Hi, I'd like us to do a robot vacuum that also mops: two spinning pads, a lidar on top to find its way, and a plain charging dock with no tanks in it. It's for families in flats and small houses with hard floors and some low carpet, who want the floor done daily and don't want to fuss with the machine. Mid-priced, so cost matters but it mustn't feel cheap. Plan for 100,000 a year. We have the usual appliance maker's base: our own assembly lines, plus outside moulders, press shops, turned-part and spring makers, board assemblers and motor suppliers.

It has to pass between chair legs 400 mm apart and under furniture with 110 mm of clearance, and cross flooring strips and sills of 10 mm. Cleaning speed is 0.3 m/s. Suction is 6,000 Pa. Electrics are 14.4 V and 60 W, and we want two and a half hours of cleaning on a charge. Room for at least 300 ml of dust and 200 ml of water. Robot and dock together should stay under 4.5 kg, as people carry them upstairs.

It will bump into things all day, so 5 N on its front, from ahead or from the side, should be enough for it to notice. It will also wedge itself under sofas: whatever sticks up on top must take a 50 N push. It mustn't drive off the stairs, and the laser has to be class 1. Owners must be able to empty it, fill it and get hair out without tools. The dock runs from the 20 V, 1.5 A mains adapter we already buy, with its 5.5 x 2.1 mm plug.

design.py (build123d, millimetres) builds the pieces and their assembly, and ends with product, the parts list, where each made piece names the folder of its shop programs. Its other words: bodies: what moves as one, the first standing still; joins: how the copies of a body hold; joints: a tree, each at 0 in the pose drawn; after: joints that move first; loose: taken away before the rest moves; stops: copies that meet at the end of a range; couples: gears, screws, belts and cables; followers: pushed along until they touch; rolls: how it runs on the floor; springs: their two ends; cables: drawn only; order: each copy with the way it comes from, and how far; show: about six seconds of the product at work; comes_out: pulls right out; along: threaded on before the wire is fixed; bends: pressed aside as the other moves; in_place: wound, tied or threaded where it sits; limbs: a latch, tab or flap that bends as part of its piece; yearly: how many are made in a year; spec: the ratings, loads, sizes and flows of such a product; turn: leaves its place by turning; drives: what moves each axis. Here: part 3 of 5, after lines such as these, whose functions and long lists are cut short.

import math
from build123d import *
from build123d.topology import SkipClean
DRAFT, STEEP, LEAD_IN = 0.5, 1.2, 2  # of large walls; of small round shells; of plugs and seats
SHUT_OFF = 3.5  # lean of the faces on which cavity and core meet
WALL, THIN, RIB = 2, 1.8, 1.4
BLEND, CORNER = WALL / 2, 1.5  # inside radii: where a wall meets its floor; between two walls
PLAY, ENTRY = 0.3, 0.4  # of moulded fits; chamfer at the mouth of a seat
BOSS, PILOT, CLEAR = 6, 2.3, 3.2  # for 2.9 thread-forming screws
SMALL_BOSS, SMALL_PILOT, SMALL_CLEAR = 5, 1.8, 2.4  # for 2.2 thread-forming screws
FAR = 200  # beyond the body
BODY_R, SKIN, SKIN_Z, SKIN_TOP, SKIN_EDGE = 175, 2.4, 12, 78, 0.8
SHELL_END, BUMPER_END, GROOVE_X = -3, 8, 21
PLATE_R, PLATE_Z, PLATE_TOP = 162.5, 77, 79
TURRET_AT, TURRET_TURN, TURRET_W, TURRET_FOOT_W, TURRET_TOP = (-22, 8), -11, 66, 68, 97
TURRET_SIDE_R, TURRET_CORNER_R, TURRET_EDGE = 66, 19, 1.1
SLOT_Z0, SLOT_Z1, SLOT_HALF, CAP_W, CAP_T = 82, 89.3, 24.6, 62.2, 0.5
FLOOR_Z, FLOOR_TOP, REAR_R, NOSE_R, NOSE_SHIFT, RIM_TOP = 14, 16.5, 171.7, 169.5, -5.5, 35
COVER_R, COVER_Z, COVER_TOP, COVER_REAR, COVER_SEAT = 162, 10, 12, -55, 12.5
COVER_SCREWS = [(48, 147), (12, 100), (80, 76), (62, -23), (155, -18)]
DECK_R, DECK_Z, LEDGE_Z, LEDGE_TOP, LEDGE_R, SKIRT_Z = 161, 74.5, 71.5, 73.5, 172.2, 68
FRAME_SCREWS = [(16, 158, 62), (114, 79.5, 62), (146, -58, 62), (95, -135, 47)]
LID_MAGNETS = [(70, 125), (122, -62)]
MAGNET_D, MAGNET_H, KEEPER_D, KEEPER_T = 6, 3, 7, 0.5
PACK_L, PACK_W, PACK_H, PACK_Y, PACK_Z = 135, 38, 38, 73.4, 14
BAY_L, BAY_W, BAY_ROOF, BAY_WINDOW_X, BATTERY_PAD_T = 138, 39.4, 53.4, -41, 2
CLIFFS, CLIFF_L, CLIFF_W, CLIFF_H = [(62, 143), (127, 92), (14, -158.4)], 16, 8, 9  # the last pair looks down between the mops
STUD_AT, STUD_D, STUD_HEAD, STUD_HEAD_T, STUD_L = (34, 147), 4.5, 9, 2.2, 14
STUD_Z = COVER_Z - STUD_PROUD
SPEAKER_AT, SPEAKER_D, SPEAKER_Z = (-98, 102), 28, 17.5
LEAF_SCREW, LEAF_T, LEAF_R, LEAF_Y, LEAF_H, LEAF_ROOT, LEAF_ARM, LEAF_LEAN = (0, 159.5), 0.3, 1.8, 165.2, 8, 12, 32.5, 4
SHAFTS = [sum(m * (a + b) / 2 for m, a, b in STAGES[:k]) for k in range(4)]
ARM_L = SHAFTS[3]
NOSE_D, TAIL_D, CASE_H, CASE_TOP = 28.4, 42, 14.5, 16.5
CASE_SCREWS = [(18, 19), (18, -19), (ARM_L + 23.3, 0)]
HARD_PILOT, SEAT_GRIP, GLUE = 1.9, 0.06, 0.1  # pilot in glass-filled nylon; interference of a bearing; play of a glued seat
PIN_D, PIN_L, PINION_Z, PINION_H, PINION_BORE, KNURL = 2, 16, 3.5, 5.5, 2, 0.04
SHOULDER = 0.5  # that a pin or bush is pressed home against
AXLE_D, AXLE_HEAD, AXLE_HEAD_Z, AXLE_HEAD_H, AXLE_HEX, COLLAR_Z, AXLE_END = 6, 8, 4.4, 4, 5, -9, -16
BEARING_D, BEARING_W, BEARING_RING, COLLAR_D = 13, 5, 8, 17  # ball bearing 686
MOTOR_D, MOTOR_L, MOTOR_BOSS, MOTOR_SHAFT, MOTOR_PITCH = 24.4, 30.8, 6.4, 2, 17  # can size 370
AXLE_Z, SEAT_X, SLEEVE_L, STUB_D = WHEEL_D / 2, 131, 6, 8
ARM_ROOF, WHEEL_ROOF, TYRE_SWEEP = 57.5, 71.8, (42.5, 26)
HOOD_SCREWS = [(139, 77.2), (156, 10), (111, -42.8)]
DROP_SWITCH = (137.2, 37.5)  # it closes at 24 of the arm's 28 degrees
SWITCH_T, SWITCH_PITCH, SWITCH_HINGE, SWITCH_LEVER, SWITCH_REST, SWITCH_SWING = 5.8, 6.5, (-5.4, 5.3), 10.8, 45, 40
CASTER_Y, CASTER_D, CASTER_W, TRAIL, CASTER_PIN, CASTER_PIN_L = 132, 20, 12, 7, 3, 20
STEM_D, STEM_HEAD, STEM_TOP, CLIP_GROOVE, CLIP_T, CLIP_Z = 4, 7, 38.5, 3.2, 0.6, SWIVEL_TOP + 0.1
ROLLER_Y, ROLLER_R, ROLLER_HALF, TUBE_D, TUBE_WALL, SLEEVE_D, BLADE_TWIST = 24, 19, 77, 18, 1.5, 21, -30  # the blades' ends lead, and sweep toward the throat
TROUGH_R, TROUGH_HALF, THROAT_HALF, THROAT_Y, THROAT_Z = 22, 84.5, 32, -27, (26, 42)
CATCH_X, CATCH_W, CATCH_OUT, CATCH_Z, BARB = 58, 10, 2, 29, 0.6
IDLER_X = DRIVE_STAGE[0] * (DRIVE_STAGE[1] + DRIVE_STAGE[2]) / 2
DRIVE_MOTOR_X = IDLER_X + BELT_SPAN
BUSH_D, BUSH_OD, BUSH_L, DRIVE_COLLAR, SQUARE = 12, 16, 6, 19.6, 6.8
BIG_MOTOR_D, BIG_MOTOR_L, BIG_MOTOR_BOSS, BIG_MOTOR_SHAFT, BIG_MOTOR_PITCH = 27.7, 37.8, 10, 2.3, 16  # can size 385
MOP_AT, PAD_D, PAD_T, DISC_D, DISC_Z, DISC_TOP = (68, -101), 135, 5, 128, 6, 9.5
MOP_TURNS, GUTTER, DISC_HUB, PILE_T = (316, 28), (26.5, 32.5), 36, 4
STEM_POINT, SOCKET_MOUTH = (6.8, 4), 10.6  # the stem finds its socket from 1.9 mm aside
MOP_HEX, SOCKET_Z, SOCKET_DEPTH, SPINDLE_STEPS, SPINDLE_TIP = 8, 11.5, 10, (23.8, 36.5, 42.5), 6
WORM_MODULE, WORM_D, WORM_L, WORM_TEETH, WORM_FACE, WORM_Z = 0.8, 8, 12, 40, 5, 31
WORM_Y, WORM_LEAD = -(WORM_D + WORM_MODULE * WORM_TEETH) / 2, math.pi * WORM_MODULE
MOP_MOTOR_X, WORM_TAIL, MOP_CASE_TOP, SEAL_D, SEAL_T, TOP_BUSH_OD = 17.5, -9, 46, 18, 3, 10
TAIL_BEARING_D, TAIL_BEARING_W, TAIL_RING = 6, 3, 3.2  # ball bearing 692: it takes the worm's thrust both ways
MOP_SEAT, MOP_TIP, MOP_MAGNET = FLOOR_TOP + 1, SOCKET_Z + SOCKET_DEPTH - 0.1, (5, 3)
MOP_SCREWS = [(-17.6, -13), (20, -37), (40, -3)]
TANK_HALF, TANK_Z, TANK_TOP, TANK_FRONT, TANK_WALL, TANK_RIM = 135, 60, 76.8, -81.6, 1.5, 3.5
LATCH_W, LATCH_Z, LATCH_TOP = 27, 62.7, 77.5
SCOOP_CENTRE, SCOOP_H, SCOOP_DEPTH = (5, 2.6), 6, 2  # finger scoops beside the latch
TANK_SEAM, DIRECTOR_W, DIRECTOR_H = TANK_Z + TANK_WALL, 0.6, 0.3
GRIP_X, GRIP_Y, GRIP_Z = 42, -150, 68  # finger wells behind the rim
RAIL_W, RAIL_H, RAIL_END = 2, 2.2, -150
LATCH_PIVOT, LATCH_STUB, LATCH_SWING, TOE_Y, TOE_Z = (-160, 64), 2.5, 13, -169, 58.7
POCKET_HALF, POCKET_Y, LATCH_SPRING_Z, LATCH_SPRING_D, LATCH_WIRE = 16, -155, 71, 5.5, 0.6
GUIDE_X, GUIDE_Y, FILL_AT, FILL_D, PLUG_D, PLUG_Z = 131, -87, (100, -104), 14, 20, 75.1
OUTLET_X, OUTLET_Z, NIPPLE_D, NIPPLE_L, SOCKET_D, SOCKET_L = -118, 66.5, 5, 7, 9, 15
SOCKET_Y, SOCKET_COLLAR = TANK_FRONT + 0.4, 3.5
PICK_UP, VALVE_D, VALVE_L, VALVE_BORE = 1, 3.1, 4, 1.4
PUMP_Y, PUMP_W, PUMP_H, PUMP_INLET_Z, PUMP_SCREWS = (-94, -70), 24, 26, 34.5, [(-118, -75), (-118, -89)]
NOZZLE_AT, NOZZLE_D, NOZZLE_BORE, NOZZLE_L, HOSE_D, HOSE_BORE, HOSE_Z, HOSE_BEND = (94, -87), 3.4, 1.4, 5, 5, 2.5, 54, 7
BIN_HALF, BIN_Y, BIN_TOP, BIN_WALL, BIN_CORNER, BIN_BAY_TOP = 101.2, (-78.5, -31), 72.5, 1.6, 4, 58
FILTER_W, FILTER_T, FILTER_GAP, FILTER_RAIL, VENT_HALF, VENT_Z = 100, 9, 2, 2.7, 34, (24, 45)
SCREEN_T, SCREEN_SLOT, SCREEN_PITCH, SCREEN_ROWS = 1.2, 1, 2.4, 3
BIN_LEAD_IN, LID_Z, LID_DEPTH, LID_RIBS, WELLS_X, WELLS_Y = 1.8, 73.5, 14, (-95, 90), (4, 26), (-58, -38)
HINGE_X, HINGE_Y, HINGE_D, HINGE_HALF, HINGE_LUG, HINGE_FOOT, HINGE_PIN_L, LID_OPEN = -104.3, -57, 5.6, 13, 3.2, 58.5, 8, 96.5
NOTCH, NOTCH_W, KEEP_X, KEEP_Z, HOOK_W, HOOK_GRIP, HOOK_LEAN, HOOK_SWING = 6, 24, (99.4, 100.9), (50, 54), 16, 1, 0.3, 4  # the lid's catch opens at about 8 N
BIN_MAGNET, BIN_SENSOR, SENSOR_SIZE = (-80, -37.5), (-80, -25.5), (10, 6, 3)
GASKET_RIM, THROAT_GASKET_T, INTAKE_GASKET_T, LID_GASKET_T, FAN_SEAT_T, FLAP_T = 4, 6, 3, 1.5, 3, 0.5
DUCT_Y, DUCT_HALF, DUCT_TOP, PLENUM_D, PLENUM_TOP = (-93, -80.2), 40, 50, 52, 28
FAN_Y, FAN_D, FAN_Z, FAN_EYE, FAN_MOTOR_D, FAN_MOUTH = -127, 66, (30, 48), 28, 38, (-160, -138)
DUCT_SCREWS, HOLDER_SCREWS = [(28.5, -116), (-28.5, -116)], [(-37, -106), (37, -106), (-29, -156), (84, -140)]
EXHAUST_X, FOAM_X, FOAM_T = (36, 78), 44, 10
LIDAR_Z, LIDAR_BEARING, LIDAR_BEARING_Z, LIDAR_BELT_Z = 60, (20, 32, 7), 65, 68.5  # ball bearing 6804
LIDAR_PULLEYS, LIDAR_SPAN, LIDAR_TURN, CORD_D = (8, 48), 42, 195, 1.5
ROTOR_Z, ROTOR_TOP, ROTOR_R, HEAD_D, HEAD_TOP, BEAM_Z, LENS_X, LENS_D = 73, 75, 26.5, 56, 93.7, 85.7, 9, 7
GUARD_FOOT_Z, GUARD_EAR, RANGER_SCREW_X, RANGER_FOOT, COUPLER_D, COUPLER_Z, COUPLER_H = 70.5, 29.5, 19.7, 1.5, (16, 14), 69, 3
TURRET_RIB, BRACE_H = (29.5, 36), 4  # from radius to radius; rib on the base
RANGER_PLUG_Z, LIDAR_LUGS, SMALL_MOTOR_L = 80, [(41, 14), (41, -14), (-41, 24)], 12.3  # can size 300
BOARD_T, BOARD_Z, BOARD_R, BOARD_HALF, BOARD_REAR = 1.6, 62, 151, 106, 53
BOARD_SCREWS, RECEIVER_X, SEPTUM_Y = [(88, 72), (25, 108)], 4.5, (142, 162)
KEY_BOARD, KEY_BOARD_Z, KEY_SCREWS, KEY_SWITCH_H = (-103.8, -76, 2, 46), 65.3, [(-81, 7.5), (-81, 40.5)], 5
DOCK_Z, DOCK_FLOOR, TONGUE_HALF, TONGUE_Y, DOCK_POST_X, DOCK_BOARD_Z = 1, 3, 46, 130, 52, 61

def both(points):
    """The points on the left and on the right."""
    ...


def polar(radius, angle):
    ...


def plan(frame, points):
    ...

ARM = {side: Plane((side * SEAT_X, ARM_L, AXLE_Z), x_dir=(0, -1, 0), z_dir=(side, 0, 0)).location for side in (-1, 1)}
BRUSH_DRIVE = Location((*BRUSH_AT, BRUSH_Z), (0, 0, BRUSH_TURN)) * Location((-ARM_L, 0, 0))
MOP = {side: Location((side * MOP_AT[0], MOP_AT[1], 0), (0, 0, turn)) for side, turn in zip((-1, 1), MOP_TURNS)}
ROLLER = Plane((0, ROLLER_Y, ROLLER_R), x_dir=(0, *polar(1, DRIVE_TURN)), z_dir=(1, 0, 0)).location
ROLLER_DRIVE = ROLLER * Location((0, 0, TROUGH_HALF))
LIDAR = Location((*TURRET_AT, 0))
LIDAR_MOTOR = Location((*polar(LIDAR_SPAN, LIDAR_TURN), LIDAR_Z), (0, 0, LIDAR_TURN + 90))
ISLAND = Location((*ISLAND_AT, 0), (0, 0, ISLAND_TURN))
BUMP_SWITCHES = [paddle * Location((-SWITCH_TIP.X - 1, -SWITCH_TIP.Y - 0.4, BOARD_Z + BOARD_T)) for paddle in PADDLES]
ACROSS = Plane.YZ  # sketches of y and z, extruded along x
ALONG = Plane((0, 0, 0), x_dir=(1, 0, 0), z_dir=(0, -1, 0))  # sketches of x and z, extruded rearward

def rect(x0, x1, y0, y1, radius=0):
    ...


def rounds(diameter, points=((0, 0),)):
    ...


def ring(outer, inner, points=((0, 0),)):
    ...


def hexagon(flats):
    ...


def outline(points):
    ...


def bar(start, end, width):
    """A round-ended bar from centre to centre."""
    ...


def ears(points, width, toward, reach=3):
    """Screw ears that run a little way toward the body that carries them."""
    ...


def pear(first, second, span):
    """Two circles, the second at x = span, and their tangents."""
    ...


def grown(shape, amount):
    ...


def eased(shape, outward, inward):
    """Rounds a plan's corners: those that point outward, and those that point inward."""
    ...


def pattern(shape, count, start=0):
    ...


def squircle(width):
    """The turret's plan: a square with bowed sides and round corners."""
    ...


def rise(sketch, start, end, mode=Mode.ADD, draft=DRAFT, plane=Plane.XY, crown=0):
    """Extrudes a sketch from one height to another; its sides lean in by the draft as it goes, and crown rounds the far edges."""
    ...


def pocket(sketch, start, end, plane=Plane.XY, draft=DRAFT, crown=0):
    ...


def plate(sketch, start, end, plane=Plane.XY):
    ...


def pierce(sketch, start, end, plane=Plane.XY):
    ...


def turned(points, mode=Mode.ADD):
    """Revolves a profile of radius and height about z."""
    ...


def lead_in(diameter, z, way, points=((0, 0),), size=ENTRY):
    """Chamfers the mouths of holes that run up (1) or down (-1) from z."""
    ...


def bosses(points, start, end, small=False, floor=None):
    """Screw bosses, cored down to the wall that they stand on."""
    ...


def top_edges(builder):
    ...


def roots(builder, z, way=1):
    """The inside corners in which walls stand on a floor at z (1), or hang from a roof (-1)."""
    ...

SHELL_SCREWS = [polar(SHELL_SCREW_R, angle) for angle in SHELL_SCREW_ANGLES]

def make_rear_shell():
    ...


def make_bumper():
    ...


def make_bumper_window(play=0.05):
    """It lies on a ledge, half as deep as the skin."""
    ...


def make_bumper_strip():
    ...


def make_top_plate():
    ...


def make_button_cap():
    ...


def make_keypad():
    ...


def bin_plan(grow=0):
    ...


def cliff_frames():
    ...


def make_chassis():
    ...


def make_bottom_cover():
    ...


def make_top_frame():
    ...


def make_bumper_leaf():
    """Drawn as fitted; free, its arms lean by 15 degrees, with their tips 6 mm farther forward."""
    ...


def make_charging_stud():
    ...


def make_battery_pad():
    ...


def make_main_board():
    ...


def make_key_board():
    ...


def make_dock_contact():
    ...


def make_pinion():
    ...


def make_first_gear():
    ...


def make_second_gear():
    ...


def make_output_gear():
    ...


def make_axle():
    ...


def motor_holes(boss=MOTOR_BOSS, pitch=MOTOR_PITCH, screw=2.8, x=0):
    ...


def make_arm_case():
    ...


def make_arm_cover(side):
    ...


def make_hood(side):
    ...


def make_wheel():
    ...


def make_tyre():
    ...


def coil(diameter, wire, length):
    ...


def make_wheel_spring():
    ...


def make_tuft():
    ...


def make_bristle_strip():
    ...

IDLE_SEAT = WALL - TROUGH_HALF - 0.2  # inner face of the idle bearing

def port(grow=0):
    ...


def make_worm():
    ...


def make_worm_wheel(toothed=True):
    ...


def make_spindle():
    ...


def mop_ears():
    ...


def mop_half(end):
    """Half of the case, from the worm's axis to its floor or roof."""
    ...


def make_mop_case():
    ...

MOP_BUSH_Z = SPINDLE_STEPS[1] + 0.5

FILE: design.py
def make_mop_cover():
    with BuildPart() as cover:
        plate(mop_ears(), WORM_Z, WORM_Z + WALL)
        mop_half(MOP_CASE_TOP)
        pierce(rounds(SMALL_CLEAR, MOP_SCREWS), WORM_Z, WORM_Z + WALL)
        pocket(rect(MOP_MOTOR_X - 3, MOP_MOTOR_X + 1, WORM_Y - 2.7, WORM_Y + 2.7), WORM_Z, WORM_Z + MOTOR_PITCH / 2 + 3)  # a screw's head in it keeps the motor from turning
        rise(rounds(TOP_BUSH_OD + 2 * THIN), MOP_CASE_TOP - THIN, MOP_BUSH_Z)
        fillet(roots(cover, MOP_CASE_TOP - THIN, -1).filter_by(lambda edge: edge.is_closed), BLEND)
        pierce(rounds(TOP_BUSH_OD - SEAT_GRIP), MOP_BUSH_Z, MOP_BUSH_Z + BUSH_L)
        pierce(rounds(SPINDLE_TIP + 1), MOP_BUSH_Z, MOP_CASE_TOP - THIN)
        lead_in(TOP_BUSH_OD, MOP_BUSH_Z, 1)
    return cover.part


def make_mop_disc():
    r, under, (g0, g1), hub = DISC_D / 2, DISC_TOP - THIN, GUTTER, DISC_HUB / 2
    with BuildPart() as disc:
        turned([(0, under), (hub - THIN - 0.1, under), (hub - THIN, 2.5), (hub, 2.5), (hub + 0.1, under), (g0 - RIB, under), (g0 - RIB, DISC_Z), (g1 + RIB, DISC_Z), (g1 + RIB, under),
                (r - THIN, under), (r - THIN, DISC_Z), (r, DISC_Z), (r, DISC_TOP - 1.2), (r - 1.2, DISC_TOP), (g1, DISC_TOP), (g1, DISC_Z + RIB), (g0, DISC_Z + RIB),
                (g0, DISC_TOP), (BUSH_D / 2 + 2, DISC_TOP), (BUSH_D / 2, SOCKET_Z), (0, SOCKET_Z)])
        fillet(roots(disc, under, -1) + roots(disc, DISC_Z + RIB), BLEND)
        plate(pattern(rect(g1 + 1, r - 1, -RIB / 2, RIB / 2), 12) + ring(r + g1 + RIB, r + g1 - RIB), DISC_Z, under)
        pierce(pattern(rounds(3.5, [((g0 + g1) / 2, 0)]), 12, 15), DISC_Z, DISC_TOP)  # water runs from the gutter to the pad
        rise(hexagon(MOP_HEX), SOCKET_Z, MOP_TIP)
        turned([(STEM_POINT[0] / 2, MOP_TIP), (SOCKET_MOUTH / 2, MOP_TIP), (SOCKET_MOUTH / 2, MOP_TIP - STEM_POINT[1])], Mode.SUBTRACT)
        pocket(rounds(4.6), under, MOP_TIP - MOP_MAGNET[1] - RIB)
        pierce(rounds(MOP_MAGNET[0] + GLUE), MOP_TIP - MOP_MAGNET[1], MOP_TIP)
    return disc.part


def make_mop_pad():
    with BuildPart() as pad:
        plate(ring(PAD_D, DISC_HUB - 0.4), 0, PILE_T)
    return pad.part


def make_pad_backing():
    with BuildPart() as backing:
        plate(ring(PAD_D - 4, DISC_HUB - 0.4), PILE_T, PAD_T)
    return backing.part


def make_hook_sheet():
    with BuildPart() as sheet:
        plate(ring(DISC_D - 1, 2 * GUTTER[1] + 4), PAD_T, DISC_Z)
    return sheet.part


# Water
def tank_plan(inset=0):
    return rounds(2 * (BODY_R - inset)) & rect(inset - TANK_HALF, TANK_HALF - inset, -FAR, TANK_FRONT - inset)


def latch_pocket(grow=0):
    return rect(-POCKET_HALF - grow, POCKET_HALF + grow, -FAR, POCKET_Y + grow)


def water_plan(grow=0):
    """The water's room stands back from the scoops and the latch."""
    inset = TANK_WALL - grow
    half = tank_plan(inset) & rounds(2 * (BODY_R + SCOOP_DEPTH / 4 - inset), [SCOOP_CENTRE]) & rect(0, FAR, -FAR, 0)
    return half + mirror(half, Plane.YZ, mode=Mode.PRIVATE) - latch_pocket(inset)

def scoops():
    """They are deepest by the latch and run out toward the sides."""
    with BuildPart() as room:
        plate(rect(GROOVE_X, BODY_R / 2, -FAR, POCKET_Y + 5), TANK_Z, TANK_Z + 2 * SCOOP_H)
        with Locations((*SCOOP_CENTRE, TANK_Z)):
            Cone(BODY_R, BODY_R + 2 * SCOOP_DEPTH, 2 * SCOOP_H, align=(Align.CENTER, Align.CENTER, Align.MIN), mode=Mode.SUBTRACT)
        mirror(about=Plane.YZ)
    return room.part


def finger_wells(grow=0):
    return Sketch() + [rect(side * (POCKET_HALF + TANK_WALL - grow / 2), side * (GRIP_X + grow), -FAR, GRIP_Y + grow, 3 + grow) for side in (-1, 1)] & rounds(2 * (BODY_R - WALL + grow / 2))


def saddle(lift=0):
    """Front view of the floor's hump over the rail; its flanks slope, so that the weld runs over it."""
    top, half = TANK_SEAM + RAIL_H + PLAY, RAIL_W / 2 + PLAY + 1
    return outline(both([(half + RAIL_H + PLAY, TANK_SEAM + lift)]) + both([(half, top + lift)])[::-1])


def latch_notch():
    return rect(-LATCH_W / 2 - PLAY, LATCH_W / 2 + PLAY, -FAR, PLAY - PLATE_R - 7)


def guide_steps(grow=0):
    return Sketch() + [rect(side * (GUIDE_X - grow), side * FAR, GUIDE_Y - grow, 0) for side in (-1, 1)]


def pick_up(grow=0):
    """The outlet draws from the floor through this."""
    return rect(OUTLET_X - 3.5 - grow, OUTLET_X + 3.5 + grow, TANK_FRONT - 6.3 - grow, TANK_FRONT - 1)


def make_tank():
    under, step = TANK_TOP - TANK_WALL, DECK_Z - PLAY
    with BuildPart() as tank:
        rise(tank_plan(), TANK_Z, SKIN_TOP, draft=STEEP)
        pierce(tank_plan(-1), TANK_Z, TANK_SEAM)
        pierce(rounds(2 * (BODY_R - TANK_RIM)), TANK_TOP, SKIN_TOP)
        pierce(guide_steps(), step, SKIN_TOP)
        pocket(water_plan(), TANK_Z, step - TANK_WALL, draft=STEEP)
        roof = water_plan(-PLAY) - guide_steps(TANK_WALL) - finger_wells(TANK_WALL + PLAY) - latch_pocket(TANK_WALL + 2 * PLAY)
        pocket(eased(roof, BLEND, BLEND), step - TANK_WALL, under, draft=STEEP, crown=TANK_WALL / 2)
        rise(finger_wells(TANK_WALL), under, GRIP_Z - TANK_WALL, draft=STEEP)
        soles = tank.faces(Select.LAST).filter_by(Plane.XY).group_by(Axis.Z)[0]
        fillet(soles.edges().filter_by(lambda edge: edge.center().Y < GRIP_Y - 10 and abs(edge.center().X) < GRIP_X), TANK_WALL / 2)
        pocket(finger_wells(), SKIN_TOP, GRIP_Z, draft=STEEP)
        corners = tank.edges(Select.LAST).filter_by_position(Axis.Z, GRIP_Z - PLAY, under)
        fillet(corners.filter_by(lambda edge: edge.center().Z < GRIP_Z + PLAY or edge.center().Y < GRIP_Y - 10), TANK_WALL / 2)
        add(scoops(), mode=Mode.SUBTRACT)
        pierce(saddle(), -TANK_FRONT, 2 * TANK_WALL - TANK_FRONT, ALONG)
        cheeks = Sketch() + [rect(side * (LATCH_W / 2 + PLAY), side * FAR, LATCH_PIVOT[0] - 3.5, POCKET_Y) for side in (-1, 1)]
        pocket((latch_pocket() & tank_plan(TANK_WALL)) - cheeks, TANK_Z, under, draft=STEEP, crown=TANK_WALL / 2)
        pierce(bar((LATCH_PIVOT[0], TANK_Z), LATCH_PIVOT, LATCH_STUB + PLAY), -POCKET_HALF, POCKET_HALF, ACROSS)
        pocket(latch_notch(), TANK_Z, SKIN_TOP)
        nail = (FILL_AT[0] - 8, FILL_AT[1])  # room to lift the plug
        plate(bar(FILL_AT, nail, PLUG_D + 2 * TANK_WALL), under, PLUG_Z - TANK_WALL)
        pierce(bar(FILL_AT, nail, PLUG_D + PLAY), PLUG_Z, TANK_TOP)
        rise(pick_up(), under, TANK_SEAM + PICK_UP)
        pocket(rect(OUTLET_X - 2.2, OUTLET_X + 2.2, TANK_FRONT - 5, TANK_FRONT - TANK_WALL), TANK_Z, step - TANK_WALL, draft=STEEP)
        pierce(rounds(FILL_D, [FILL_AT]), TANK_SEAM, under)
        rise(rounds(NIPPLE_D + 0.3, [(OUTLET_X, OUTLET_Z)]), 0.5 - TANK_FRONT, -TANK_FRONT - NIPPLE_L, plane=ALONG)
        pierce(rounds(2.5, [(OUTLET_X, OUTLET_Z)]), 2 - TANK_FRONT, -TANK_FRONT - NIPPLE_L, ALONG)
        pierce(rounds(VALVE_D - 0.1, [(OUTLET_X, OUTLET_Z)]), VALVE_L - TANK_FRONT - NIPPLE_L, -TANK_FRONT - NIPPLE_L, ALONG)
    return tank.part


def make_tank_floor():
    """The tank's wall stands on it all round, outside a tongue, and is welded down on an energy director."""
    sill = (rounds(2 * BODY_R) - rounds(2 * (BODY_R - THIN))) & rect(-LATCH_W / 2, LATCH_W / 2, -FAR, 0)
    land, hump = (TANK_WALL - DIRECTOR_W) / 2, rect(-6, 6, POCKET_Y + 2 * WALL, 0)
    with BuildPart() as part:
        plate(tank_plan(), TANK_Z, TANK_SEAM)
        chamfer(part.edges().group_by(Axis.Z)[0].filter_by(GeomType.LINE), 2 * PLAY)  # clears the tray's inside corners
        plate(sill, TANK_SEAM, LATCH_Z - PLAY)
        plate(water_plan(-GLUE - 0.05) - water_plan(-1.2) - pick_up(1) - hump, TANK_SEAM, TANK_SEAM + 1.2)
        rise(water_plan(land + DIRECTOR_W) - water_plan(land), TANK_SEAM, TANK_SEAM + DIRECTOR_H, draft=40)  # it melts into the wall's rim
        plate(saddle(), -TANK_FRONT, TANK_WALL - RAIL_END, ALONG)
        for end in (land, land + DIRECTOR_W):
            rise(saddle(DIRECTOR_H), TANK_WALL / 2 - TANK_FRONT, end - TANK_FRONT, draft=30, plane=ALONG)
        funnel = outline(both([(RAIL_W / 2, TANK_FRONT - 4)]) + both([(RAIL_W + PLAY, TANK_FRONT + 0.1)])[::-1])
        pocket(rect(-RAIL_W / 2 - PLAY / 2, RAIL_W / 2 + PLAY / 2, RAIL_END, 0) + funnel, TANK_Z, TANK_Z + RAIL_H + PLAY)
        add(scoops(), mode=Mode.SUBTRACT)
        pierce(rect(-7, 7, TOE_Y - WALL, TOE_Y + 6), TANK_Z, TANK_SEAM)
        for side in (-1, 1):  # keepers under the latch's stubs
            plate(rect(side * (LATCH_W / 2 + 0.5), side * (POCKET_HALF - 0.2), LATCH_PIVOT[0] - 1.1, LATCH_PIVOT[0] + 1.1), TANK_SEAM, LATCH_PIVOT[1] - LATCH_STUB / 2 - PLAY / 2)
    return part.part


LATCH_BACK = THIN + 0.4 - BODY_R


def make_tank_latch():
    y, z = LATCH_PIVOT
    face = rect(LATCH_BACK - THIN, LATCH_BACK, LATCH_Z, LATCH_TOP) + rect(LATCH_BACK - 1, y, LATCH_Z, LATCH_Z + THIN) + rounds(4, [LATCH_PIVOT])
    toe = outline([(TOE_Y, LATCH_Z), (TOE_Y, TOE_Z), (TOE_Y + 1, TOE_Z), (TOE_Y + 4, TANK_Z + 1), (TOE_Y + 4, LATCH_Z)])
    with BuildPart() as latch:
        for side in (-1, 1):
            rise(face, 0, side * LATCH_W / 2, plane=ACROSS)
            rise(toe + rect(TOE_Y, TOE_Y + 4, LATCH_Z, LATCH_Z + 1), 0, side * 6, plane=ACROSS)
        plate(rounds(LATCH_STUB, [LATCH_PIVOT]), PLAY - POCKET_HALF, POCKET_HALF - PLAY, ACROSS)
        plate(rounds(LATCH_SPRING_D - 1.6, [(0, LATCH_SPRING_Z)]), 0.5 - LATCH_BACK, -LATCH_BACK - 3, ALONG)
    return latch.part


LATCH_SPRING_L = POCKET_Y - 0.25 - LATCH_BACK


def make_latch_spring():
    return coil(LATCH_SPRING_D, LATCH_WIRE, LATCH_SPRING_L)


def make_tank_plug():
    r = FILL_D / 2
    with BuildPart() as plug:
        turned([(0.65, 0), (PLUG_D / 2, 0), (PLUG_D / 2, 1.5), (0.65, 1.5)])
        turned([(r - 1.5, 0), (r - 1.5, -4), (r - 0.3, -4), (r + BARB, -2.2), (r + BARB, -1.8), (r + 0.25, -TANK_WALL), (r + 0.25, 0)])  # a bead snaps under the roof
    return plug.part


def make_tank_socket():
    r = SOCKET_D / 2
    with BuildPart() as socket:
        turned([(NIPPLE_D / 2 + 0.9, 0), (r, 0), (r, WALL), (r + 1.2, WALL), (r + 1.2, SOCKET_COLLAR), (r, SOCKET_COLLAR), (r, SOCKET_L), (HOSE_D / 2 - 0.1, SOCKET_L),
                (HOSE_D / 2 - 0.1, 9), (1.4, 9), (1.4, 7.5), (NIPPLE_D / 2 - 0.05, 7.5), (NIPPLE_D / 2 - 0.05, 4.6),
                (NIPPLE_D / 2 + PLAY, 3.8), (NIPPLE_D / 2 + PLAY, 1)])  # it seals on the nipple's last 2 mm, and drags with 3 N
    return socket.part


def hose(points, bend):
    with BuildPart() as tube:
        with BuildLine() as path:
            FilletPolyline(*points, radius=bend)
        with BuildSketch(Plane(points[0], z_dir=Vector(points[1]) - Vector(points[0]))):
            Circle(HOSE_D / 2)
            Circle(HOSE_BORE / 2, mode=Mode.SUBTRACT)
        sweep(path=path.wire())
    return tube.part


def make_feed_hose():
    return hose([(OUTLET_X, SOCKET_Y + 9, OUTLET_Z), (OUTLET_X, -47, OUTLET_Z), (OUTLET_X, -47, PUMP_INLET_Z), (OUTLET_X, PUMP_Y[1], PUMP_INLET_Z)], 14)


def make_left_hose():
    x, y = NOZZLE_AT
    return hose([(OUTLET_X + PUMP_W / 2, y, PUMP_INLET_Z), (-x, y, PUMP_INLET_Z), (-x, y, FLOOR_TOP)], HOSE_BEND)


def make_right_hose():
    x, y = NOZZLE_AT
    return hose([(OUTLET_X + 6, y, FLOOR_TOP + PUMP_H), (OUTLET_X + 6, y, HOSE_Z), (x, y, HOSE_Z), (x, y, FLOOR_TOP)], HOSE_BEND)


# Air
def bin_face(z):
    """How far the draft has drawn the bin's walls in at a height."""
    return (BIN_TOP - z) * math.tan(math.radians(DRAFT))


def bin_inlet():
    return port(-0.5)


def bin_vent():
    return rect(-VENT_HALF, VENT_HALF, *VENT_Z, 2)


def catch_notch(grow=0):
    """Where the lid's catch lies, outside the sealed room."""
    return rect(BIN_HALF - NOTCH - grow, FAR, BIN_MID - NOTCH_W / 2 - grow, BIN_MID + NOTCH_W / 2 + grow)


def bin_rim(inset=0):
    return bin_plan(-inset) - catch_notch(inset)


def bin_walls(inset=0):
    return eased(bin_rim(inset), CORNER + BIN_WALL - inset, BLEND + inset)


BIN_MID, FILTER_Y = sum(BIN_Y) / 2, BIN_Y[0] + BIN_WALL + FILTER_GAP + 0.5
FILTER_H, SCREEN_Y = BIN_TOP - FLOOR_TOP - BIN_WALL, FILTER_Y + FILTER_T
HINGE_AXIS, HOOK_X = [(HINGE_X, BIN_TOP)], KEEP_X[0] - PLAY


def hinge_spans(inner):
    """From and to where the lid's two ears, or the bin's lugs between them, lie along the hinge."""
    outer = HINGE_HALF - (HINGE_LUG + PLAY) * inner
    return [(side * outer - HINGE_Y, side * (outer - HINGE_LUG - inner) - HINGE_Y) for side in (-1, 1)]


def make_bin():
    floor, x, front = FLOOR_TOP + BIN_WALL, FILTER_W / 2 + PLAY, SCREEN_Y + SCREEN_T + PLAY
    with BuildPart() as body:
        rise(bin_walls(), BIN_TOP, FLOOR_TOP, crown=BLEND + BIN_WALL / 2)
        plate(rect(*KEEP_X, BIN_MID - NOTCH_W / 2 - 3, BIN_MID + NOTCH_W / 2 + 3), KEEP_Z[0], BIN_TOP)  # the catch hooks under this bar
        pocket(catch_notch(-0.5), BIN_TOP, KEEP_Z[1])
        lug = rounds(HINGE_D, HINGE_AXIS) + outline([(HINGE_X - HINGE_D / 2, BIN_TOP), (0.5 - BIN_HALF, HINGE_FOOT), (0.5 - BIN_HALF, BIN_TOP)])
        for span in hinge_spans(True):
            plate(lug - rounds(PIN_D + 0.15, HINGE_AXIS), *span, ALONG)
        pocket(bin_walls(BIN_WALL), BIN_TOP, floor, crown=BLEND)
        rise(rounds(MAGNET_D + 2 * RIB, [BIN_MAGNET]), floor, FLOOR_TOP + MAGNET_H + RIB)
        pierce(rounds(MAGNET_D + GLUE, [BIN_MAGNET]), FLOOR_TOP, FLOOR_TOP + MAGNET_H + GLUE)
        for side in (-1, 1):  # rails of the filter
            rail = rect(side * x, side * (x + FILTER_RAIL), BIN_Y[0] + 1, front + FILTER_RAIL)
            rail += rect(side * (x - 3), side * x, front, front + FILTER_RAIL) + rect(side * (x - 3), side * x, BIN_Y[0] + 1, FILTER_Y)
            rise(rail, floor, BIN_TOP)
        for wall, way in zip(BIN_Y, (1, -1)):  # lead-ins for the two gaskets
            reach = BIN_LEAD_IN + bin_face(FLOOR_TOP)
            pierce(outline([(wall, FLOOR_TOP), (wall + way * reach, FLOOR_TOP), (wall, FLOOR_TOP + reach)]), -FAR, FAR, ACROSS)
        pierce(bin_inlet(), -BIN_Y[1] - 1, -BIN_Y[1] + 3, ALONG)
        pierce(bin_vent(), -BIN_Y[0] + 1, -BIN_Y[0] - 2.5, ALONG)
    return body.part


def grip_plan(grow=0):
    """Two finger wells, to pinch the web between them."""
    return Sketch() + [rect(side * (WELLS_X[0] - grow), side * (WELLS_X[1] + grow), WELLS_Y[0] - grow, WELLS_Y[1] + grow, 3 + grow) for side in (-1, 1)]


def hook_plan(x0, x1):
    return rect(x0, x1, BIN_MID - HOOK_W / 2, BIN_MID + HOOK_W / 2)


def make_bin_lid():
    top, r, barb = LID_Z + THIN, HINGE_D / 2, KEEP_Z[0] - 0.05
    with BuildPart() as lid:
        plate(bin_plan() - hook_plan(HOOK_X - HOOK_LEAN, FAR), LID_Z, top)
        rise(Sketch() + [rect(*LID_RIBS, y - THIN / 2, y + THIN / 2) for y in WELLS_Y] + grip_plan(RIB), LID_Z, LID_Z - LID_DEPTH)
        fillet(roots(lid, LID_Z, -1), BLEND)
        pocket(grip_plan(), top, LID_Z - LID_DEPTH + RIB, crown=BLEND)
        # an ear's square heel meets the bin's wall when the lid is open
        ear = rounds(HINGE_D, HINGE_AXIS) + rect(2 * HINGE_X + BIN_HALF, HINGE_X, BIN_TOP - r, top) + rect(HINGE_X, HINGE_X + r, BIN_TOP, top) + rect(HINGE_X, 1 - BIN_HALF, LID_Z, top)
        for span in hinge_spans(False):
            plate(ear - rounds(PIN_D, HINGE_AXIS), *span, ALONG)
        # the catch: a finger presses its arm in above the bar
        hook = [(-THIN - HOOK_LEAN, LID_Z), (-HOOK_LEAN, LID_Z), (0, barb), (PLAY + HOOK_GRIP, barb), (PLAY + HOOK_GRIP, barb - 0.6), (-0.7, barb - 4.5), (-RIB, barb - 4.5)]
        with BuildPart():
            plate(outline([(HOOK_X + x, z) for x, z in hook]), -BIN_MID - HOOK_W / 2, HOOK_W / 2 - BIN_MID, ALONG)
            rise(hook_plan(0, FAR), LID_Z, barb - 4.5, Mode.INTERSECT, SHUT_OFF)
        fillet(roots(lid, LID_Z, -1).filter_by(Axis.Y).sort_by(Axis.X)[-1], BLEND)
    return lid.part


def make_lid_gasket():
    """Seals the bin's rim, and the top of the filter and its rails."""
    half, front = FILTER_W / 2, SCREEN_Y + SCREEN_T
    rooms = bin_rim(3.5) - rect(-half - 9, half + 9, -FAR, front + 1.5) + rect(4 - half, half - 4, BIN_Y[0] + 3.5, SCREEN_Y - 3, 1)
    with BuildPart() as gasket:
        plate(bin_rim() - rooms, -LID_GASKET_T, 0)
    return gasket.part


def make_filter_screen():
    """Keeps hair and grit off the filter's paper."""
    row = (FILTER_H - 4) / SCREEN_ROWS
    with BuildPart() as screen:
        with BuildSketch():
            Rectangle(FILTER_W, FILTER_H)
            with GridLocations(SCREEN_PITCH, row, int((FILTER_W - 6) / SCREEN_PITCH), SCREEN_ROWS):
                Rectangle(SCREEN_SLOT, row - WALL, mode=Mode.SUBTRACT)
        extrude(amount=SCREEN_T)
    return screen.part


FLAP_H, FLAP_TOP, FLAP_ROOT, FLAP_SWING = 24, THROAT_Z[1] + 6, 5, 70  # glued along its top, and lifted by the air


def make_bin_flap():
    with BuildPart() as flap:
        plate(rect(-THROAT_HALF, THROAT_HALF, -FLAP_H, 0, 2), 0, FLAP_T)
    return flap.part


def make_intake_gasket():
    with BuildPart() as gasket:
        plate(grown(bin_vent(), GASKET_RIM) - bin_vent(), 0, INTAKE_GASKET_T)
    return gasket.part


def duct_plans(inset=0):
    fan = (0, FAN_Y)
    return rect(inset - DUCT_HALF, DUCT_HALF - inset, DUCT_Y[0] + inset, DUCT_Y[1] - inset, CORNER), bar(fan, (0, 0), PLENUM_D - 2 * inset) & rect(-FAR, FAR, -FAR, DUCT_Y[0] + 3)


def make_fan_duct():
    (riser, plenum), (riser_room, plenum_room) = duct_plans(), duct_plans(THIN)
    with BuildPart() as duct:
        rise(riser, FLOOR_TOP, DUCT_TOP, crown=BLEND)  # small outside radii leave the seats of gasket and fan flat
        rise(plenum, FLOOR_TOP, PLENUM_TOP, draft=STEEP, crown=BLEND + THIN / 2)
        fillet(roots(duct, PLENUM_TOP), BLEND)
        rise(ears(DUCT_SCREWS, SMALL_BOSS, lambda p: (0, p[1])), FLOOR_TOP, PLENUM_TOP - 3)
        pocket(riser_room, FLOOR_TOP, DUCT_TOP - THIN, crown=BLEND)
        pocket(plenum_room, FLOOR_TOP, PLENUM_TOP - THIN, draft=STEEP, crown=BLEND)
        pocket(rounds(SMALL_PILOT, DUCT_SCREWS), FLOOR_TOP, PLENUM_TOP - 4.5)
        pierce(rounds(FAN_EYE, [(0, FAN_Y)]), FLOOR_TOP, PLENUM_TOP)
        pierce(bin_vent(), -DUCT_Y[1] - 1, -DUCT_Y[1] + 3, ALONG)
    return duct.part


def make_fan_seat():
    with BuildPart() as seat:
        plate(ring(PLENUM_D - 4, FAN_EYE + 1), 0, FAN_SEAT_T)
    return seat.part


def make_fan_holder():
    fan, low = (0, FAN_Y), FAN_Z[1]
    with BuildPart() as holder:
        roof = rect(20, EXHAUST_X[1], FAN_MOUTH[0] - WALL, FAN_MOUTH[1] + WALL) & rounds(2 * REAR_R)
        arms = [bar(fan, point, 10) for point in HOLDER_SCREWS[:3]] + [bar((EXHAUST_X[1] - 8, HOLDER_SCREWS[3][1]), HOLDER_SCREWS[3], 9)]
        plate(rounds(FAN_D - 2, [fan]) + roof + arms, low, low + WALL)
        rise(rounds(FAN_MOTOR_D + 2 * WALL, [fan]), low + WALL, low + WALL + 2.5, draft=LEAD_IN)
        pocket(rounds(FAN_MOTOR_D + 2 * PLAY, [fan]), low, low + WALL + 2.5, draft=LEAD_IN)
        pierce(rounds(CLEAR, HOLDER_SCREWS), low, low + WALL)
    return holder.part


def make_silencer():
    with BuildPart() as foam:
        plate(rect(FAN_MOUTH[0] - 0.8, FAN_MOUTH[1] + 0.8, FLOOR_TOP, FAN_Z[1], 1), 0, FOAM_T)
    return foam.part


# Lidar
GUARD_SCREWS = both([(GUARD_EAR, GUARD_EAR), (GUARD_EAR, -GUARD_EAR)])
GUARD_EARS = plan(Rot(0, 0, -TURRET_TURN), GUARD_SCREWS)
RANGER_SCREWS = both([(RANGER_SCREW_X, 0)])


def make_lidar_base():
    bore, _, width = LIDAR_BEARING
    top, motor = LIDAR_Z + WALL, Location(polar(LIDAR_SPAN, LIDAR_TURN), LIDAR_TURN + 90)
    lugs = outline([(29, -33), (45.5, -16), (45.5, 16), (29, 33), (-29, 33), (-43, 28), (-45, 21), (-45, 0)])  # webs out to the screws
    square = rect(-GUARD_EAR, GUARD_EAR, -GUARD_EAR, GUARD_EAR)
    with BuildPart() as base:
        plate(rect(-33, 33, -33, 33, 4) + motor * rounds(MOTOR_D + 2) + ears(LIDAR_LUGS, 9, lambda p: (0, p[1]), 8) + lugs, LIDAR_Z, top)
        rise(rounds(bore + 3.4), top, LIDAR_BEARING_Z, draft=LEAD_IN)
        rise(rounds(bore - GLUE), LIDAR_BEARING_Z, LIDAR_BEARING_Z + width)
        pocket(rounds(COUPLER_D[0] - 1.2), LIDAR_Z, COUPLER_Z, draft=LEAD_IN)
        pierce(rounds(COUPLER_D[0] + GLUE), COUPLER_Z, COUPLER_Z + COUPLER_H)
        rise(grown(square, RIB / 2) - grown(square, -RIB / 2), top, top + BRACE_H)  # braces the guard's bosses
        bosses(GUARD_SCREWS, top, GUARD_FOOT_Z, small=True)
        pierce(motor * motor_holes(6, screw=2.2) + rounds(CLEAR, LIDAR_LUGS), LIDAR_Z, top)
    return base.part


def make_lidar_rotor():
    _, outer, width = LIDAR_BEARING
    r, seat, belt = outer / 2, LIDAR_BEARING_Z + width, LIDAR_PULLEYS[1] / 2
    with BuildPart() as rotor:
        plate(ring(2 * ROTOR_R, COUPLER_D[1] + GLUE), ROTOR_Z, ROTOR_TOP)
        turned([(r - 1.5, ROTOR_Z), (r - 1.5, seat), (r + GLUE / 2, seat), (r + 1.2 * GLUE, LIDAR_BEARING_Z), (r + 1.7, LIDAR_BEARING_Z), (r + 1.9, ROTOR_Z)])
        turned([(belt - 2.4, ROTOR_Z), (belt - 2.3, LIDAR_BELT_Z - 2.2), (belt + 0.6, LIDAR_BELT_Z - 2.2), (belt + 0.7, ROTOR_Z)])
        fillet(roots(rotor, ROTOR_Z, -1).sort_by(SortBy.RADIUS)[1:], BLEND)
        turned(cord_groove(belt, LIDAR_BELT_Z), Mode.SUBTRACT)
        rise(rounds(SMALL_BOSS, RANGER_SCREWS), ROTOR_Z, LIDAR_BELT_Z)
        pocket(rounds(SMALL_PILOT, RANGER_SCREWS), ROTOR_TOP, LIDAR_BELT_Z + 1)
    return rotor.part


def cord_groove(radius, z):
    """Groove for the round belt, whose middle runs at the radius."""
    floor, half = radius - CORD_D / 2, CORD_D / 2 + 0.05
    return [(floor, z - half), (radius + 2, z - half - 0.1), (radius + 2, z + half + 0.1), (floor, z + half)]


def lens_holes():
    return rounds(LENS_D + 1, both([(LENS_X, BEAM_Z)]))


def make_lidar_head():
    with BuildPart() as head:
        rise(rounds(HEAD_D), ROTOR_Z, HEAD_TOP, draft=LEAD_IN)
        fillet(top_edges(head), 1.5)
        pocket(rounds(2 * ROTOR_R - 1), ROTOR_Z, HEAD_TOP - THIN, draft=LEAD_IN, crown=BLEND)
        pierce(rounds(2 * ROTOR_R + GLUE), ROTOR_Z, ROTOR_TOP)
        pierce(lens_holes(), 0, -HEAD_D, ALONG)
    return head.part


PULLEY_D, PULLEY_H = 10, 5


def make_lidar_pulley():
    with BuildPart() as pulley:
        plate(ring(PULLEY_D, PINION_BORE), -PULLEY_H / 2, PULLEY_H / 2)
        pierce(ring(PULLEY_D, LIDAR_PULLEYS[0] - CORD_D), -CORD_D / 2 - 0.05, CORD_D / 2 + 0.05)
    return pulley.part


def make_lidar_belt():
    with BuildPart() as belt:
        with BuildSketch(Plane.XZ):
            with Locations((-LIDAR_PULLEYS[1] / 2, 0)):
                Circle(CORD_D / 2)
        sweep(path=pear(*LIDAR_PULLEYS[::-1], LIDAR_SPAN).wire())
    return belt.part


def turret_slot(turn):
    """The plane that a slot is cut from, through the turret's axis and facing outward."""
    return Plane((0, 0, 0), x_dir=(*polar(1, turn + 90), 0), z_dir=(*polar(1, turn), 0))


def make_turret_guard():
    with BuildPart() as guard:
        plate(ears(GUARD_EARS, SMALL_BOSS + 0.5, lambda p: (0, 0), 4), GUARD_FOOT_Z, GUARD_FOOT_Z + THIN)
        rise(squircle(TURRET_FOOT_W), GUARD_FOOT_Z, SLOT_Z0, draft=STEEP)
        chamfer(top_edges(guard), 0.6)
        rise(squircle(TURRET_W), SLOT_Z0, TURRET_TOP, draft=STEEP)
        chamfer(top_edges(guard), TURRET_EDGE)
        pocket(squircle(TURRET_W - 2 * RIB), GUARD_FOOT_Z, TURRET_TOP - CAP_T - THIN, draft=STEEP, crown=BLEND)
        pierce(squircle(CAP_W + PLAY), TURRET_TOP - CAP_T, TURRET_TOP)
        pierce(rounds(SMALL_CLEAR, GUARD_EARS), GUARD_FOOT_Z, GUARD_FOOT_Z + THIN)
        for turn in range(0, 360, 90):
            pocket(rect(-SLOT_HALF, SLOT_HALF, SLOT_Z0, SLOT_Z1, 1), TURRET_W / 2 + 1, 20, turret_slot(turn))
        rise(pattern(rect(*TURRET_RIB, -1.3, 1.3), 4, 45), TURRET_TOP - CAP_T - THIN, GUARD_FOOT_Z)  # ribs behind the corner posts
    return guard.part


def make_turret_cap():
    with BuildPart() as cap:
        plate(squircle(CAP_W), 0, CAP_T)
    return cap.part


# Bought parts
def pan_screw(d, length, head, height):
    with BuildPart() as screw:
        turned([(0, -length), (d / 2 - 0.3, -length), (d / 2, 0.4 - length), (d / 2, 0), (head / 2, 0), (head / 2, height / 2), (head / 3, height), (0, height)])
        pierce(pattern(rect(-head / 4, head / 4, -d / 10, d / 10), 4), height / 2, height)
    return screw.part


def sleeve(outer, inner, length):
    with BuildPart() as part:
        plate(ring(outer, inner) if inner else rounds(outer), 0, length)
    return part.part


def knurled_pin(d, length, knurl):
    """knurl: where the knurled band begins."""
    with BuildPart() as pin:
        plate(rounds(d), 0, length)
        chamfer(pin.edges().filter_by(GeomType.CIRCLE), 0.2)
        plate(rounds(d + 2 * KNURL), knurl, knurl + WALL - 0.2)
    return pin.part


def make_clip():
    with BuildPart() as clip:
        plate(ring(7, CLIP_GROOVE) - outline([(0, -1.2), (4, -2), (4, 2), (0, 1.2)]), 0, CLIP_T)
    return clip.part


def motor_can(d, length, boss, shaft, pitch=0, thread=2.5, encoder=False):
    """A brushed motor: its face lies on z = 0 and its can toward -z."""
    with BuildPart() as can:
        plate(rounds(d), -length, 0)
        fillet(top_edges(can), 0.9)
        plate(rounds(boss), -length - 1.5, 1.5)
        plate(rect(d / 3 - 0.2, d / 3 + 0.2, -1, 1) + rect(-d / 3 - 0.2, -d / 3 + 0.2, -1, 1), -length - 2.5, -length)
        if encoder:
            plate(rounds(d - 1), -length - 2.7, -length - 1.5)
            plate(rect(-5, 5, 8, 10.5), -length - 6, -length - 2.7)
        pierce(rounds(shaft + 0.04), -length - 3 if encoder else -3, 2)
        if pitch:
            pierce(rounds(thread, [(0, pitch / 2), (0, -pitch / 2)]), -3.6, 0)
    return can.part


def motor_shaft(d, length, seat, encoder=0):
    """seat: the middle of the knurl that a wheel is pressed onto."""
    with BuildPart() as shaft:
        plate(rounds(d), -encoder - 6 if encoder else -2.9, length)
        chamfer(top_edges(shaft), 0.2)
        plate(rounds(d + KNURL), seat - 2, seat + 2)
        if encoder:
            plate(rounds(14), -encoder - 6, -encoder - 3.7)
    return shaft.part


def make_switch_case():
    with BuildPart() as case:
        plate(rect(-6.4, 6.4, -1.5, 5, 0.4) - rounds(2, both([(SWITCH_PITCH / 2, 0)])), 0, SWITCH_T)
        pierce(rounds(1.3, [SWITCH_HINGE]), 1.2, SWITCH_T - 1.2)
        for x in (-5.08, 0, 5.08):
            plate(outline([(-1, 3.2), (-4, 3.2), (-4, 0), (-3.5, 0), (-3.5, 2.7), (-1, 2.7)]), x - 0.45, x + 0.45, ACROSS)
    return case.part


def make_switch_lever():
    with BuildPart() as lever:
        plate(Location(SWITCH_HINGE, SWITCH_REST) * (rounds(1.2) + rect(0, SWITCH_LEVER, -0.15, 0.15)), 1.3, SWITCH_T - 1.3)
    return lever.part


def make_battery():
    with BuildPart() as pack:
        plate(rect(-PACK_W / 2, PACK_W / 2, 0, PACK_H, 9), -PACK_L / 2, PACK_L / 2, ACROSS)
    return pack.part


def make_cliff_sensor():
    with BuildPart() as sensor:
        plate(rect(-CLIFF_L / 2, CLIFF_L / 2, -CLIFF_W / 2, CLIFF_W / 2, 2), COVER_TOP, COVER_TOP + CLIFF_H)
        plate(rounds(5, both([(4, 0)])), COVER_TOP - 1.2, COVER_TOP)
    return sensor.part


def make_bin_sensor():
    with BuildPart() as sensor:
        Box(*SENSOR_SIZE, align=(Align.CENTER, Align.CENTER, Align.MIN))
    return sensor.part


def make_speaker():
    r = SPEAKER_D / 2
    with BuildPart() as speaker:
        turned([(0, 1.2), (5, 2), (r - 2, 0.6), (r - 2, 0), (r, 0), (r, 1.1), (r - 3, 3.1), (6.8, 3.1), (6.8, 5), (0, 5)])
    return speaker.part


def make_pump():
    x0, x1, top, y = OUTLET_X - PUMP_W / 2, OUTLET_X + PUMP_W / 2, FLOOR_TOP + PUMP_H, NOZZLE_AT[1]
    with BuildPart() as pump:
        plate(rect(x0, x1, *PUMP_Y, 3), FLOOR_TOP, top)
        plate(rounds(15.5, [(OUTLET_X, FLOOR_TOP + PUMP_H / 2)]), -PUMP_Y[0], 15 - PUMP_Y[0], ALONG)
        for diameter, mode, depth in ((NOZZLE_D, Mode.ADD, 0), (2, Mode.SUBTRACT, 7)):
            rise(rounds(diameter, [(OUTLET_X, PUMP_INLET_Z)]), -PUMP_Y[1] + 2.6 * depth, -PUMP_Y[1] - NOZZLE_L, mode, 0, ALONG)
            rise(rounds(diameter, [(y, PUMP_INLET_Z)]), x1 - 1.9 * depth, x1 + NOZZLE_L, mode, 0, ACROSS)
            rise(rounds(diameter, [(OUTLET_X + 6, y)]), top - depth, top + NOZZLE_L, mode, 0)
        pierce(rounds(2.5, PUMP_SCREWS), FLOOR_TOP, FLOOR_TOP + 6)
    return pump.part


def make_fan_housing():
    z0, z1 = FAN_Z
    scroll = lambda inset: rounds(FAN_D - 2 * inset) + rect(0, EXHAUST_X[0] + 4 + inset, FAN_MOUTH[0] - FAN_Y + inset, FAN_MOUTH[1] - FAN_Y - inset)
    with BuildPart() as housing:
        plate(scroll(0), z0, z1)
        pierce(scroll(1.2), z0 + 1.2, z1 - 1.2)
        pierce(rounds(FAN_EYE - 2), z0, z0 + 1.2)
        plate(rounds(FAN_MOTOR_D), z1, z1 + 6)
        pierce(rounds(3.05), z1 - 2, z1 + 5)
    return housing.part


def make_fan_impeller():
    z0, z1 = FAN_Z
    with BuildPart() as impeller:
        plate(rounds(50), z1 - 3.2, z1 - 2)
        plate(pattern(outline([(11, 0), (22, 10), (21.3, 10.7), (10.4, 0.8)]), 9), z0 + 2, z1 - 3.2)
        plate(rounds(9), z1 - 8, z1 - 3.2)
        plate(rounds(3), z1 - 2, z1 + 4.9)
    return impeller.part


def make_filter():
    pleats = [(x, (1, FILTER_T - 1.4)[k % 2]) for k, x in enumerate(range(-48, 49, 2))]
    with BuildPart() as part:
        plate(rect(-FILTER_W / 2, FILTER_W / 2, 0, FILTER_T), 0, FILTER_H)
        pierce(rect(-47, 47, -1, FILTER_T + 1), 3, FILTER_H - 3)
        plate(outline(pleats + [(x, y + 0.6) for x, y in pleats[::-1]]), 3, FILTER_H - 3)
    return part.part


def make_ranger():
    with BuildPart() as ranger:
        plate(rect(-15, 15, -14, 12, 2), ROTOR_TOP, HEAD_TOP - 3)
        plate(bar(*RANGER_SCREWS, 6) - rounds(SMALL_CLEAR, RANGER_SCREWS), ROTOR_TOP, ROTOR_TOP + RANGER_FOOT)
        plate(rounds(LENS_D, both([(LENS_X, BEAM_Z)])), -12, -22, ALONG)
        pierce(rounds(COUPLER_D[0]), ROTOR_TOP, RANGER_PLUG_Z)
    return ranger.part


def make_foot():
    with BuildPart() as foot:
        turned([(0, 0), (5, 0), (4.2, -DOCK_Z), (0, -DOCK_Z)])
    return foot.part


def down(points, z, frame=Location()):
    """Places of screws that are driven downward, their heads bearing at z."""
    return [frame * Location((x, y, z)) for x, y in points]


def up(points, z, frame=Location()):
    return [frame * Location((x, y, z), (180, 0, 0)) for x, y in points]


def switch_frame(x, y, z):
    """A switch lies on its side with its lever forward; the left one is turned over."""
    return Location((x, y, z)) if x > 0 else Location((x, y, z + SWITCH_T), (0, 180, 0))


TRAINS = [ARM[-1], ARM[1], BRUSH_DRIVE]
WHEEL_MOTORS = [ARM[-1], ARM[1] * Rot(0, 0, 180)]  # the encoders' plugs are on top
AXLES = [train * Location((ARM_L, 0, 0)) for train in TRAINS]
MOP_MOTORS = [MOP[side] * Plane((MOP_MOTOR_X, WORM_Y, WORM_Z), x_dir=(0, 1, 0), z_dir=(-1, 0, 0)).location for side in (-1, 1)]
BRUSH_MOTOR = BRUSH_DRIVE * Location((0, 0, CASE_TOP), (180, 0, 0))
ROLLER_MOTOR, IDLER = (ROLLER_DRIVE * Location((x, 0, 0)) for x in (DRIVE_MOTOR_X, IDLER_X))
IDLE_END = ROLLER * Location((0, 0, 0), (180, 0, 0))

SWITCHES = [switch_frame(x, y, ARM_ROOF + THIN) for x, y in both([DROP_SWITCH])] + BUMP_SWITCHES
CASTER = Location((0, CASTER_Y, 0))
CASTER_AXLE = Location((0, CASTER_Y - TRAIL, CASTER_D / 2), (0, 90, 0))
FAN = Location((0, FAN_Y, 0))
MOTOR_SCREWS = [(0, MOTOR_PITCH / 2), (0, -MOTOR_PITCH / 2)]
MOTOR_SCREW_SEATS = [at for motor in (*TRAINS[:2], BRUSH_MOTOR) for at in down(MOTOR_SCREWS, WALL, motor)] + down([(0, BIG_MOTOR_PITCH / 2), (0, -BIG_MOTOR_PITCH / 2)], WALL, ROLLER_MOTOR)
FLAP = Location((0, BIN_Y[1] - BIN_WALL - bin_face(FLAP_TOP), FLAP_TOP), (90 - DRAFT, 0, 0))
THROAT_FACE = Location((0, THROAT_Y, ROLLER_R), (-DRAFT, 0, 0)) * Location((0, 0, -ROLLER_R)) * ALONG.location
DUCT_FACE = Location((0, DUCT_Y[1], FLOOR_TOP), (DRAFT, 0, 0)) * Location((0, INTAKE_GASKET_T, -FLOOR_TOP)) * ALONG.location
FORWARD = (-90, 0, 0)  # turns a piece's z to point forward
HINGE_PINS = [Location((HINGE_X, HINGE_Y + side * HINGE_HALF, BIN_TOP), (side * 90, 0, 0)) for side in (-1, 1)]
TAIL_BEARINGS = [motor * Location((0, 0, MOP_MOTOR_X - WORM_TAIL)) for motor in MOP_MOTORS]
LIDAR_DRIVE = LIDAR * LIDAR_MOTOR
BEARING_SEATS = [axle * Location((0, 0, z)) for axle in AXLES for z in (COLLAR_Z, WALL - BEARING_W)] + [IDLE_END * Location((0, 0, -IDLE_SEAT))]

if __name__ == "__main__":
    here = Location()
    screw, axle_screw, lidar_screw = pan_screw(2.9, 9.5, 5.5, 2.4), pan_screw(3, 6, 5.6, 2.4), pan_screw(2, 4, 4, 1.6)
    short_screw, small_screw, floor_screw, long_screw = (pan_screw(2.2, length, 4.2, 1.8) for length in (5, 6.5, 8, 9.5))
    key_screw, motor_screw, pump_screw = (pan_screw(2.5, length, 5, 2.1) for length in (3, 5, 8))
    washer, magnet, pin, bush = sleeve(KEEPER_D, 3.2, KEEPER_T), sleeve(MAGNET_D, 0, MAGNET_H), knurled_pin(PIN_D, PIN_L, 0.2), sleeve(BUSH_OD, BUSH_D, BUSH_L)
    inner_ring, outer_ring = sleeve(8.2, AXLE_D, BEARING_W), sleeve(BEARING_D, 8.3, BEARING_W)
    pinion, first_gear, second_gear, output_gear, axle = make_pinion(), make_first_gear(), make_second_gear(), make_output_gear(), make_axle()
    arm_case, wheel, tyre, wheel_spring = make_arm_case(), make_wheel(), make_tyre(), make_wheel_spring()
    wheel_motor, wheel_rotor = motor_can(MOTOR_D, MOTOR_L, MOTOR_BOSS, MOTOR_SHAFT, MOTOR_PITCH, encoder=True), motor_shaft(MOTOR_SHAFT, PINION_Z + PINION_H, PINION_Z + PINION_H / 2, MOTOR_L)
    mop_motor, mop_rotor = motor_can(MOTOR_D, MOTOR_L, MOTOR_BOSS, MOTOR_SHAFT, MOTOR_PITCH), motor_shaft(MOTOR_SHAFT, MOP_MOTOR_X - WORM_TAIL + TAIL_BEARING_W, MOP_MOTOR_X)
    mop_case, mop_cover, worm, worm_wheel, spindle = make_mop_case(), make_mop_cover(), make_worm(), make_worm_wheel(), make_spindle()
    mop_disc, mop_pad, hook_sheet, top_bush = make_mop_disc(), make_mop_pad(), make_hook_sheet(), sleeve(TOP_BUSH_OD, SPINDLE_TIP, BUSH_L)
    seal, mop_magnet, foot = sleeve(SEAL_D, BUSH_D - 0.05, SEAL_T), sleeve(MOP_MAGNET[0], 0, MOP_MAGNET[1]), make_foot()
    switch, lever, cliff_sensor, stud, contact = make_switch_case(), make_switch_lever(), make_cliff_sensor(), make_charging_stud(), make_dock_contact()
    tail_inner, tail_outer = sleeve(TAIL_RING, MOTOR_SHAFT + 0.02, TAIL_BEARING_W), sleeve(TAIL_BEARING_D, TAIL_RING + 0.1, TAIL_BEARING_W)
    backing, hinge_pin = make_pad_backing(), knurled_pin(PIN_D, HINGE_PIN_L, 0.2)
    tuft, bristles, mops = make_tuft(), make_bristle_strip(), [MOP[-1], MOP[1]]
    assembly = Compound(children=[
        here * make_chassis(),  # Chassis-1
        here * make_bottom_cover(),  # Bottom cover-1
        *[at * screw for at in up(both(COVER_SCREWS), COVER_SEAT)],  # Cover screw
        here * make_top_frame(),  # Top frame-1
        *[at * screw for x, y, top in FRAME_SCREWS for at in up(both([(x, y)]), top - WALL)],  # Frame screw
        here * make_rear_shell(),  # Rear shell-1
        *[at * screw for at in up(SHELL_SCREWS, SKIN_Z)],  # Shell screw
        here * make_top_plate(),  # Top plate-1
        *[at * washer for at in down(both(LID_MAGNETS), PLATE_Z)],  # Keeper
        *[at * magnet for at in down(both(LID_MAGNETS), PLATE_Z - MAGNET_H)],  # Lid magnet
        ISLAND * make_button_cap(),  # Button cap-1
        ISLAND * make_keypad(),  # Keypad-1
        here * make_bumper(),  # Bumper-1
        here * make_bumper_window(),  # Bumper window-1
        here * make_bumper_strip(),  # Bumper strip-1
        here * make_bumper_leaf(),  # Bumper leaf spring-1
        Location((*LEAF_SCREW, RIM_TOP + LEAF_T)) * small_screw,  # Leaf screw-1
        *[at * switch for at in SWITCHES],  # Switch
        *[at * lever for at in SWITCHES],  # Switch lever
        *[at * cliff_sensor for at in cliff_frames()],  # Cliff sensor
        *[at * stud for at in down(both([STUD_AT]), STUD_Z)],  # Charging stud
        Location((*SPEAKER_AT, SPEAKER_Z)) * make_speaker(),  # Speaker-1
        Location((0, PACK_Y, PACK_Z)) * make_battery(),  # Battery-1
        Location((0, PACK_Y, BAY_ROOF)) * make_battery_pad(),  # Battery pad-1
        Location((0, 0, BOARD_Z)) * make_main_board(),  # Main board-1
        *[at * screw for at in down(both(BOARD_SCREWS), BOARD_Z + BOARD_T)],  # Board screw
        Location((0, 0, KEY_BOARD_Z)) * make_key_board(),  # Key board-1
        *[at * small_screw for at in up(KEY_SCREWS, KEY_BOARD_Z)],  # Key board screw
        *[train * Location((0, 0, PINION_Z)) * pinion for train in TRAINS],  # Pinion
        *[train * Location((SHAFTS[1], 0, 0)) * first_gear for train in TRAINS],  # First gear
        *[train * Location((SHAFTS[2], 0, 0)) * second_gear for train in TRAINS],  # Second gear
        *[at * output_gear for at in AXLES],  # Output gear
        *[at * Location((0, 0, SHOULDER)) * pin for at in [train * Location((x, 0, 0)) for train in TRAINS for x in SHAFTS[1:3]] + [IDLER]],  # Gear pin
        *[at * axle for at in AXLES],  # Axle
        *[at * inner_ring for at in BEARING_SEATS],  # Bearing inner ring
        *[at * outer_ring for at in BEARING_SEATS],  # Bearing outer ring
        *[at * Location((0, 0, AXLE_END - KEEPER_T)) * washer for at in AXLES[:2]],  # Axle washer
        *[at * Location((0, 0, AXLE_END - KEEPER_T), (180, 0, 0)) * axle_screw for at in AXLES[:2]],  # Axle screw
        *[at * long_screw for train in TRAINS for at in down(CASE_SCREWS, CASE_TOP, train)],  # Case screw
        *[at * arm_case for at in TRAINS[:2]],  # Arm case
        ARM[-1] * make_arm_cover(-1),  # Left arm cover-1
        ARM[1] * make_arm_cover(1),  # Right arm cover-1
        *[at * wheel_motor for at in WHEEL_MOTORS],  # Wheel motor
        *[at * wheel_rotor for at in TRAINS[:2]],  # Wheel motor rotor
        *[at * motor_screw for at in MOTOR_SCREW_SEATS],  # Motor screw
        *[at * wheel for at in AXLES[:2]],  # Wheel
        *[at * tyre for at in AXLES[:2]],  # Tyre
        here * make_hood(-1),  # Left hood-1
        here * make_hood(1),  # Right hood-1
        *[at * screw for at in down(both(HOOD_SCREWS), AXLE_Z + WALL)],  # Hood screw
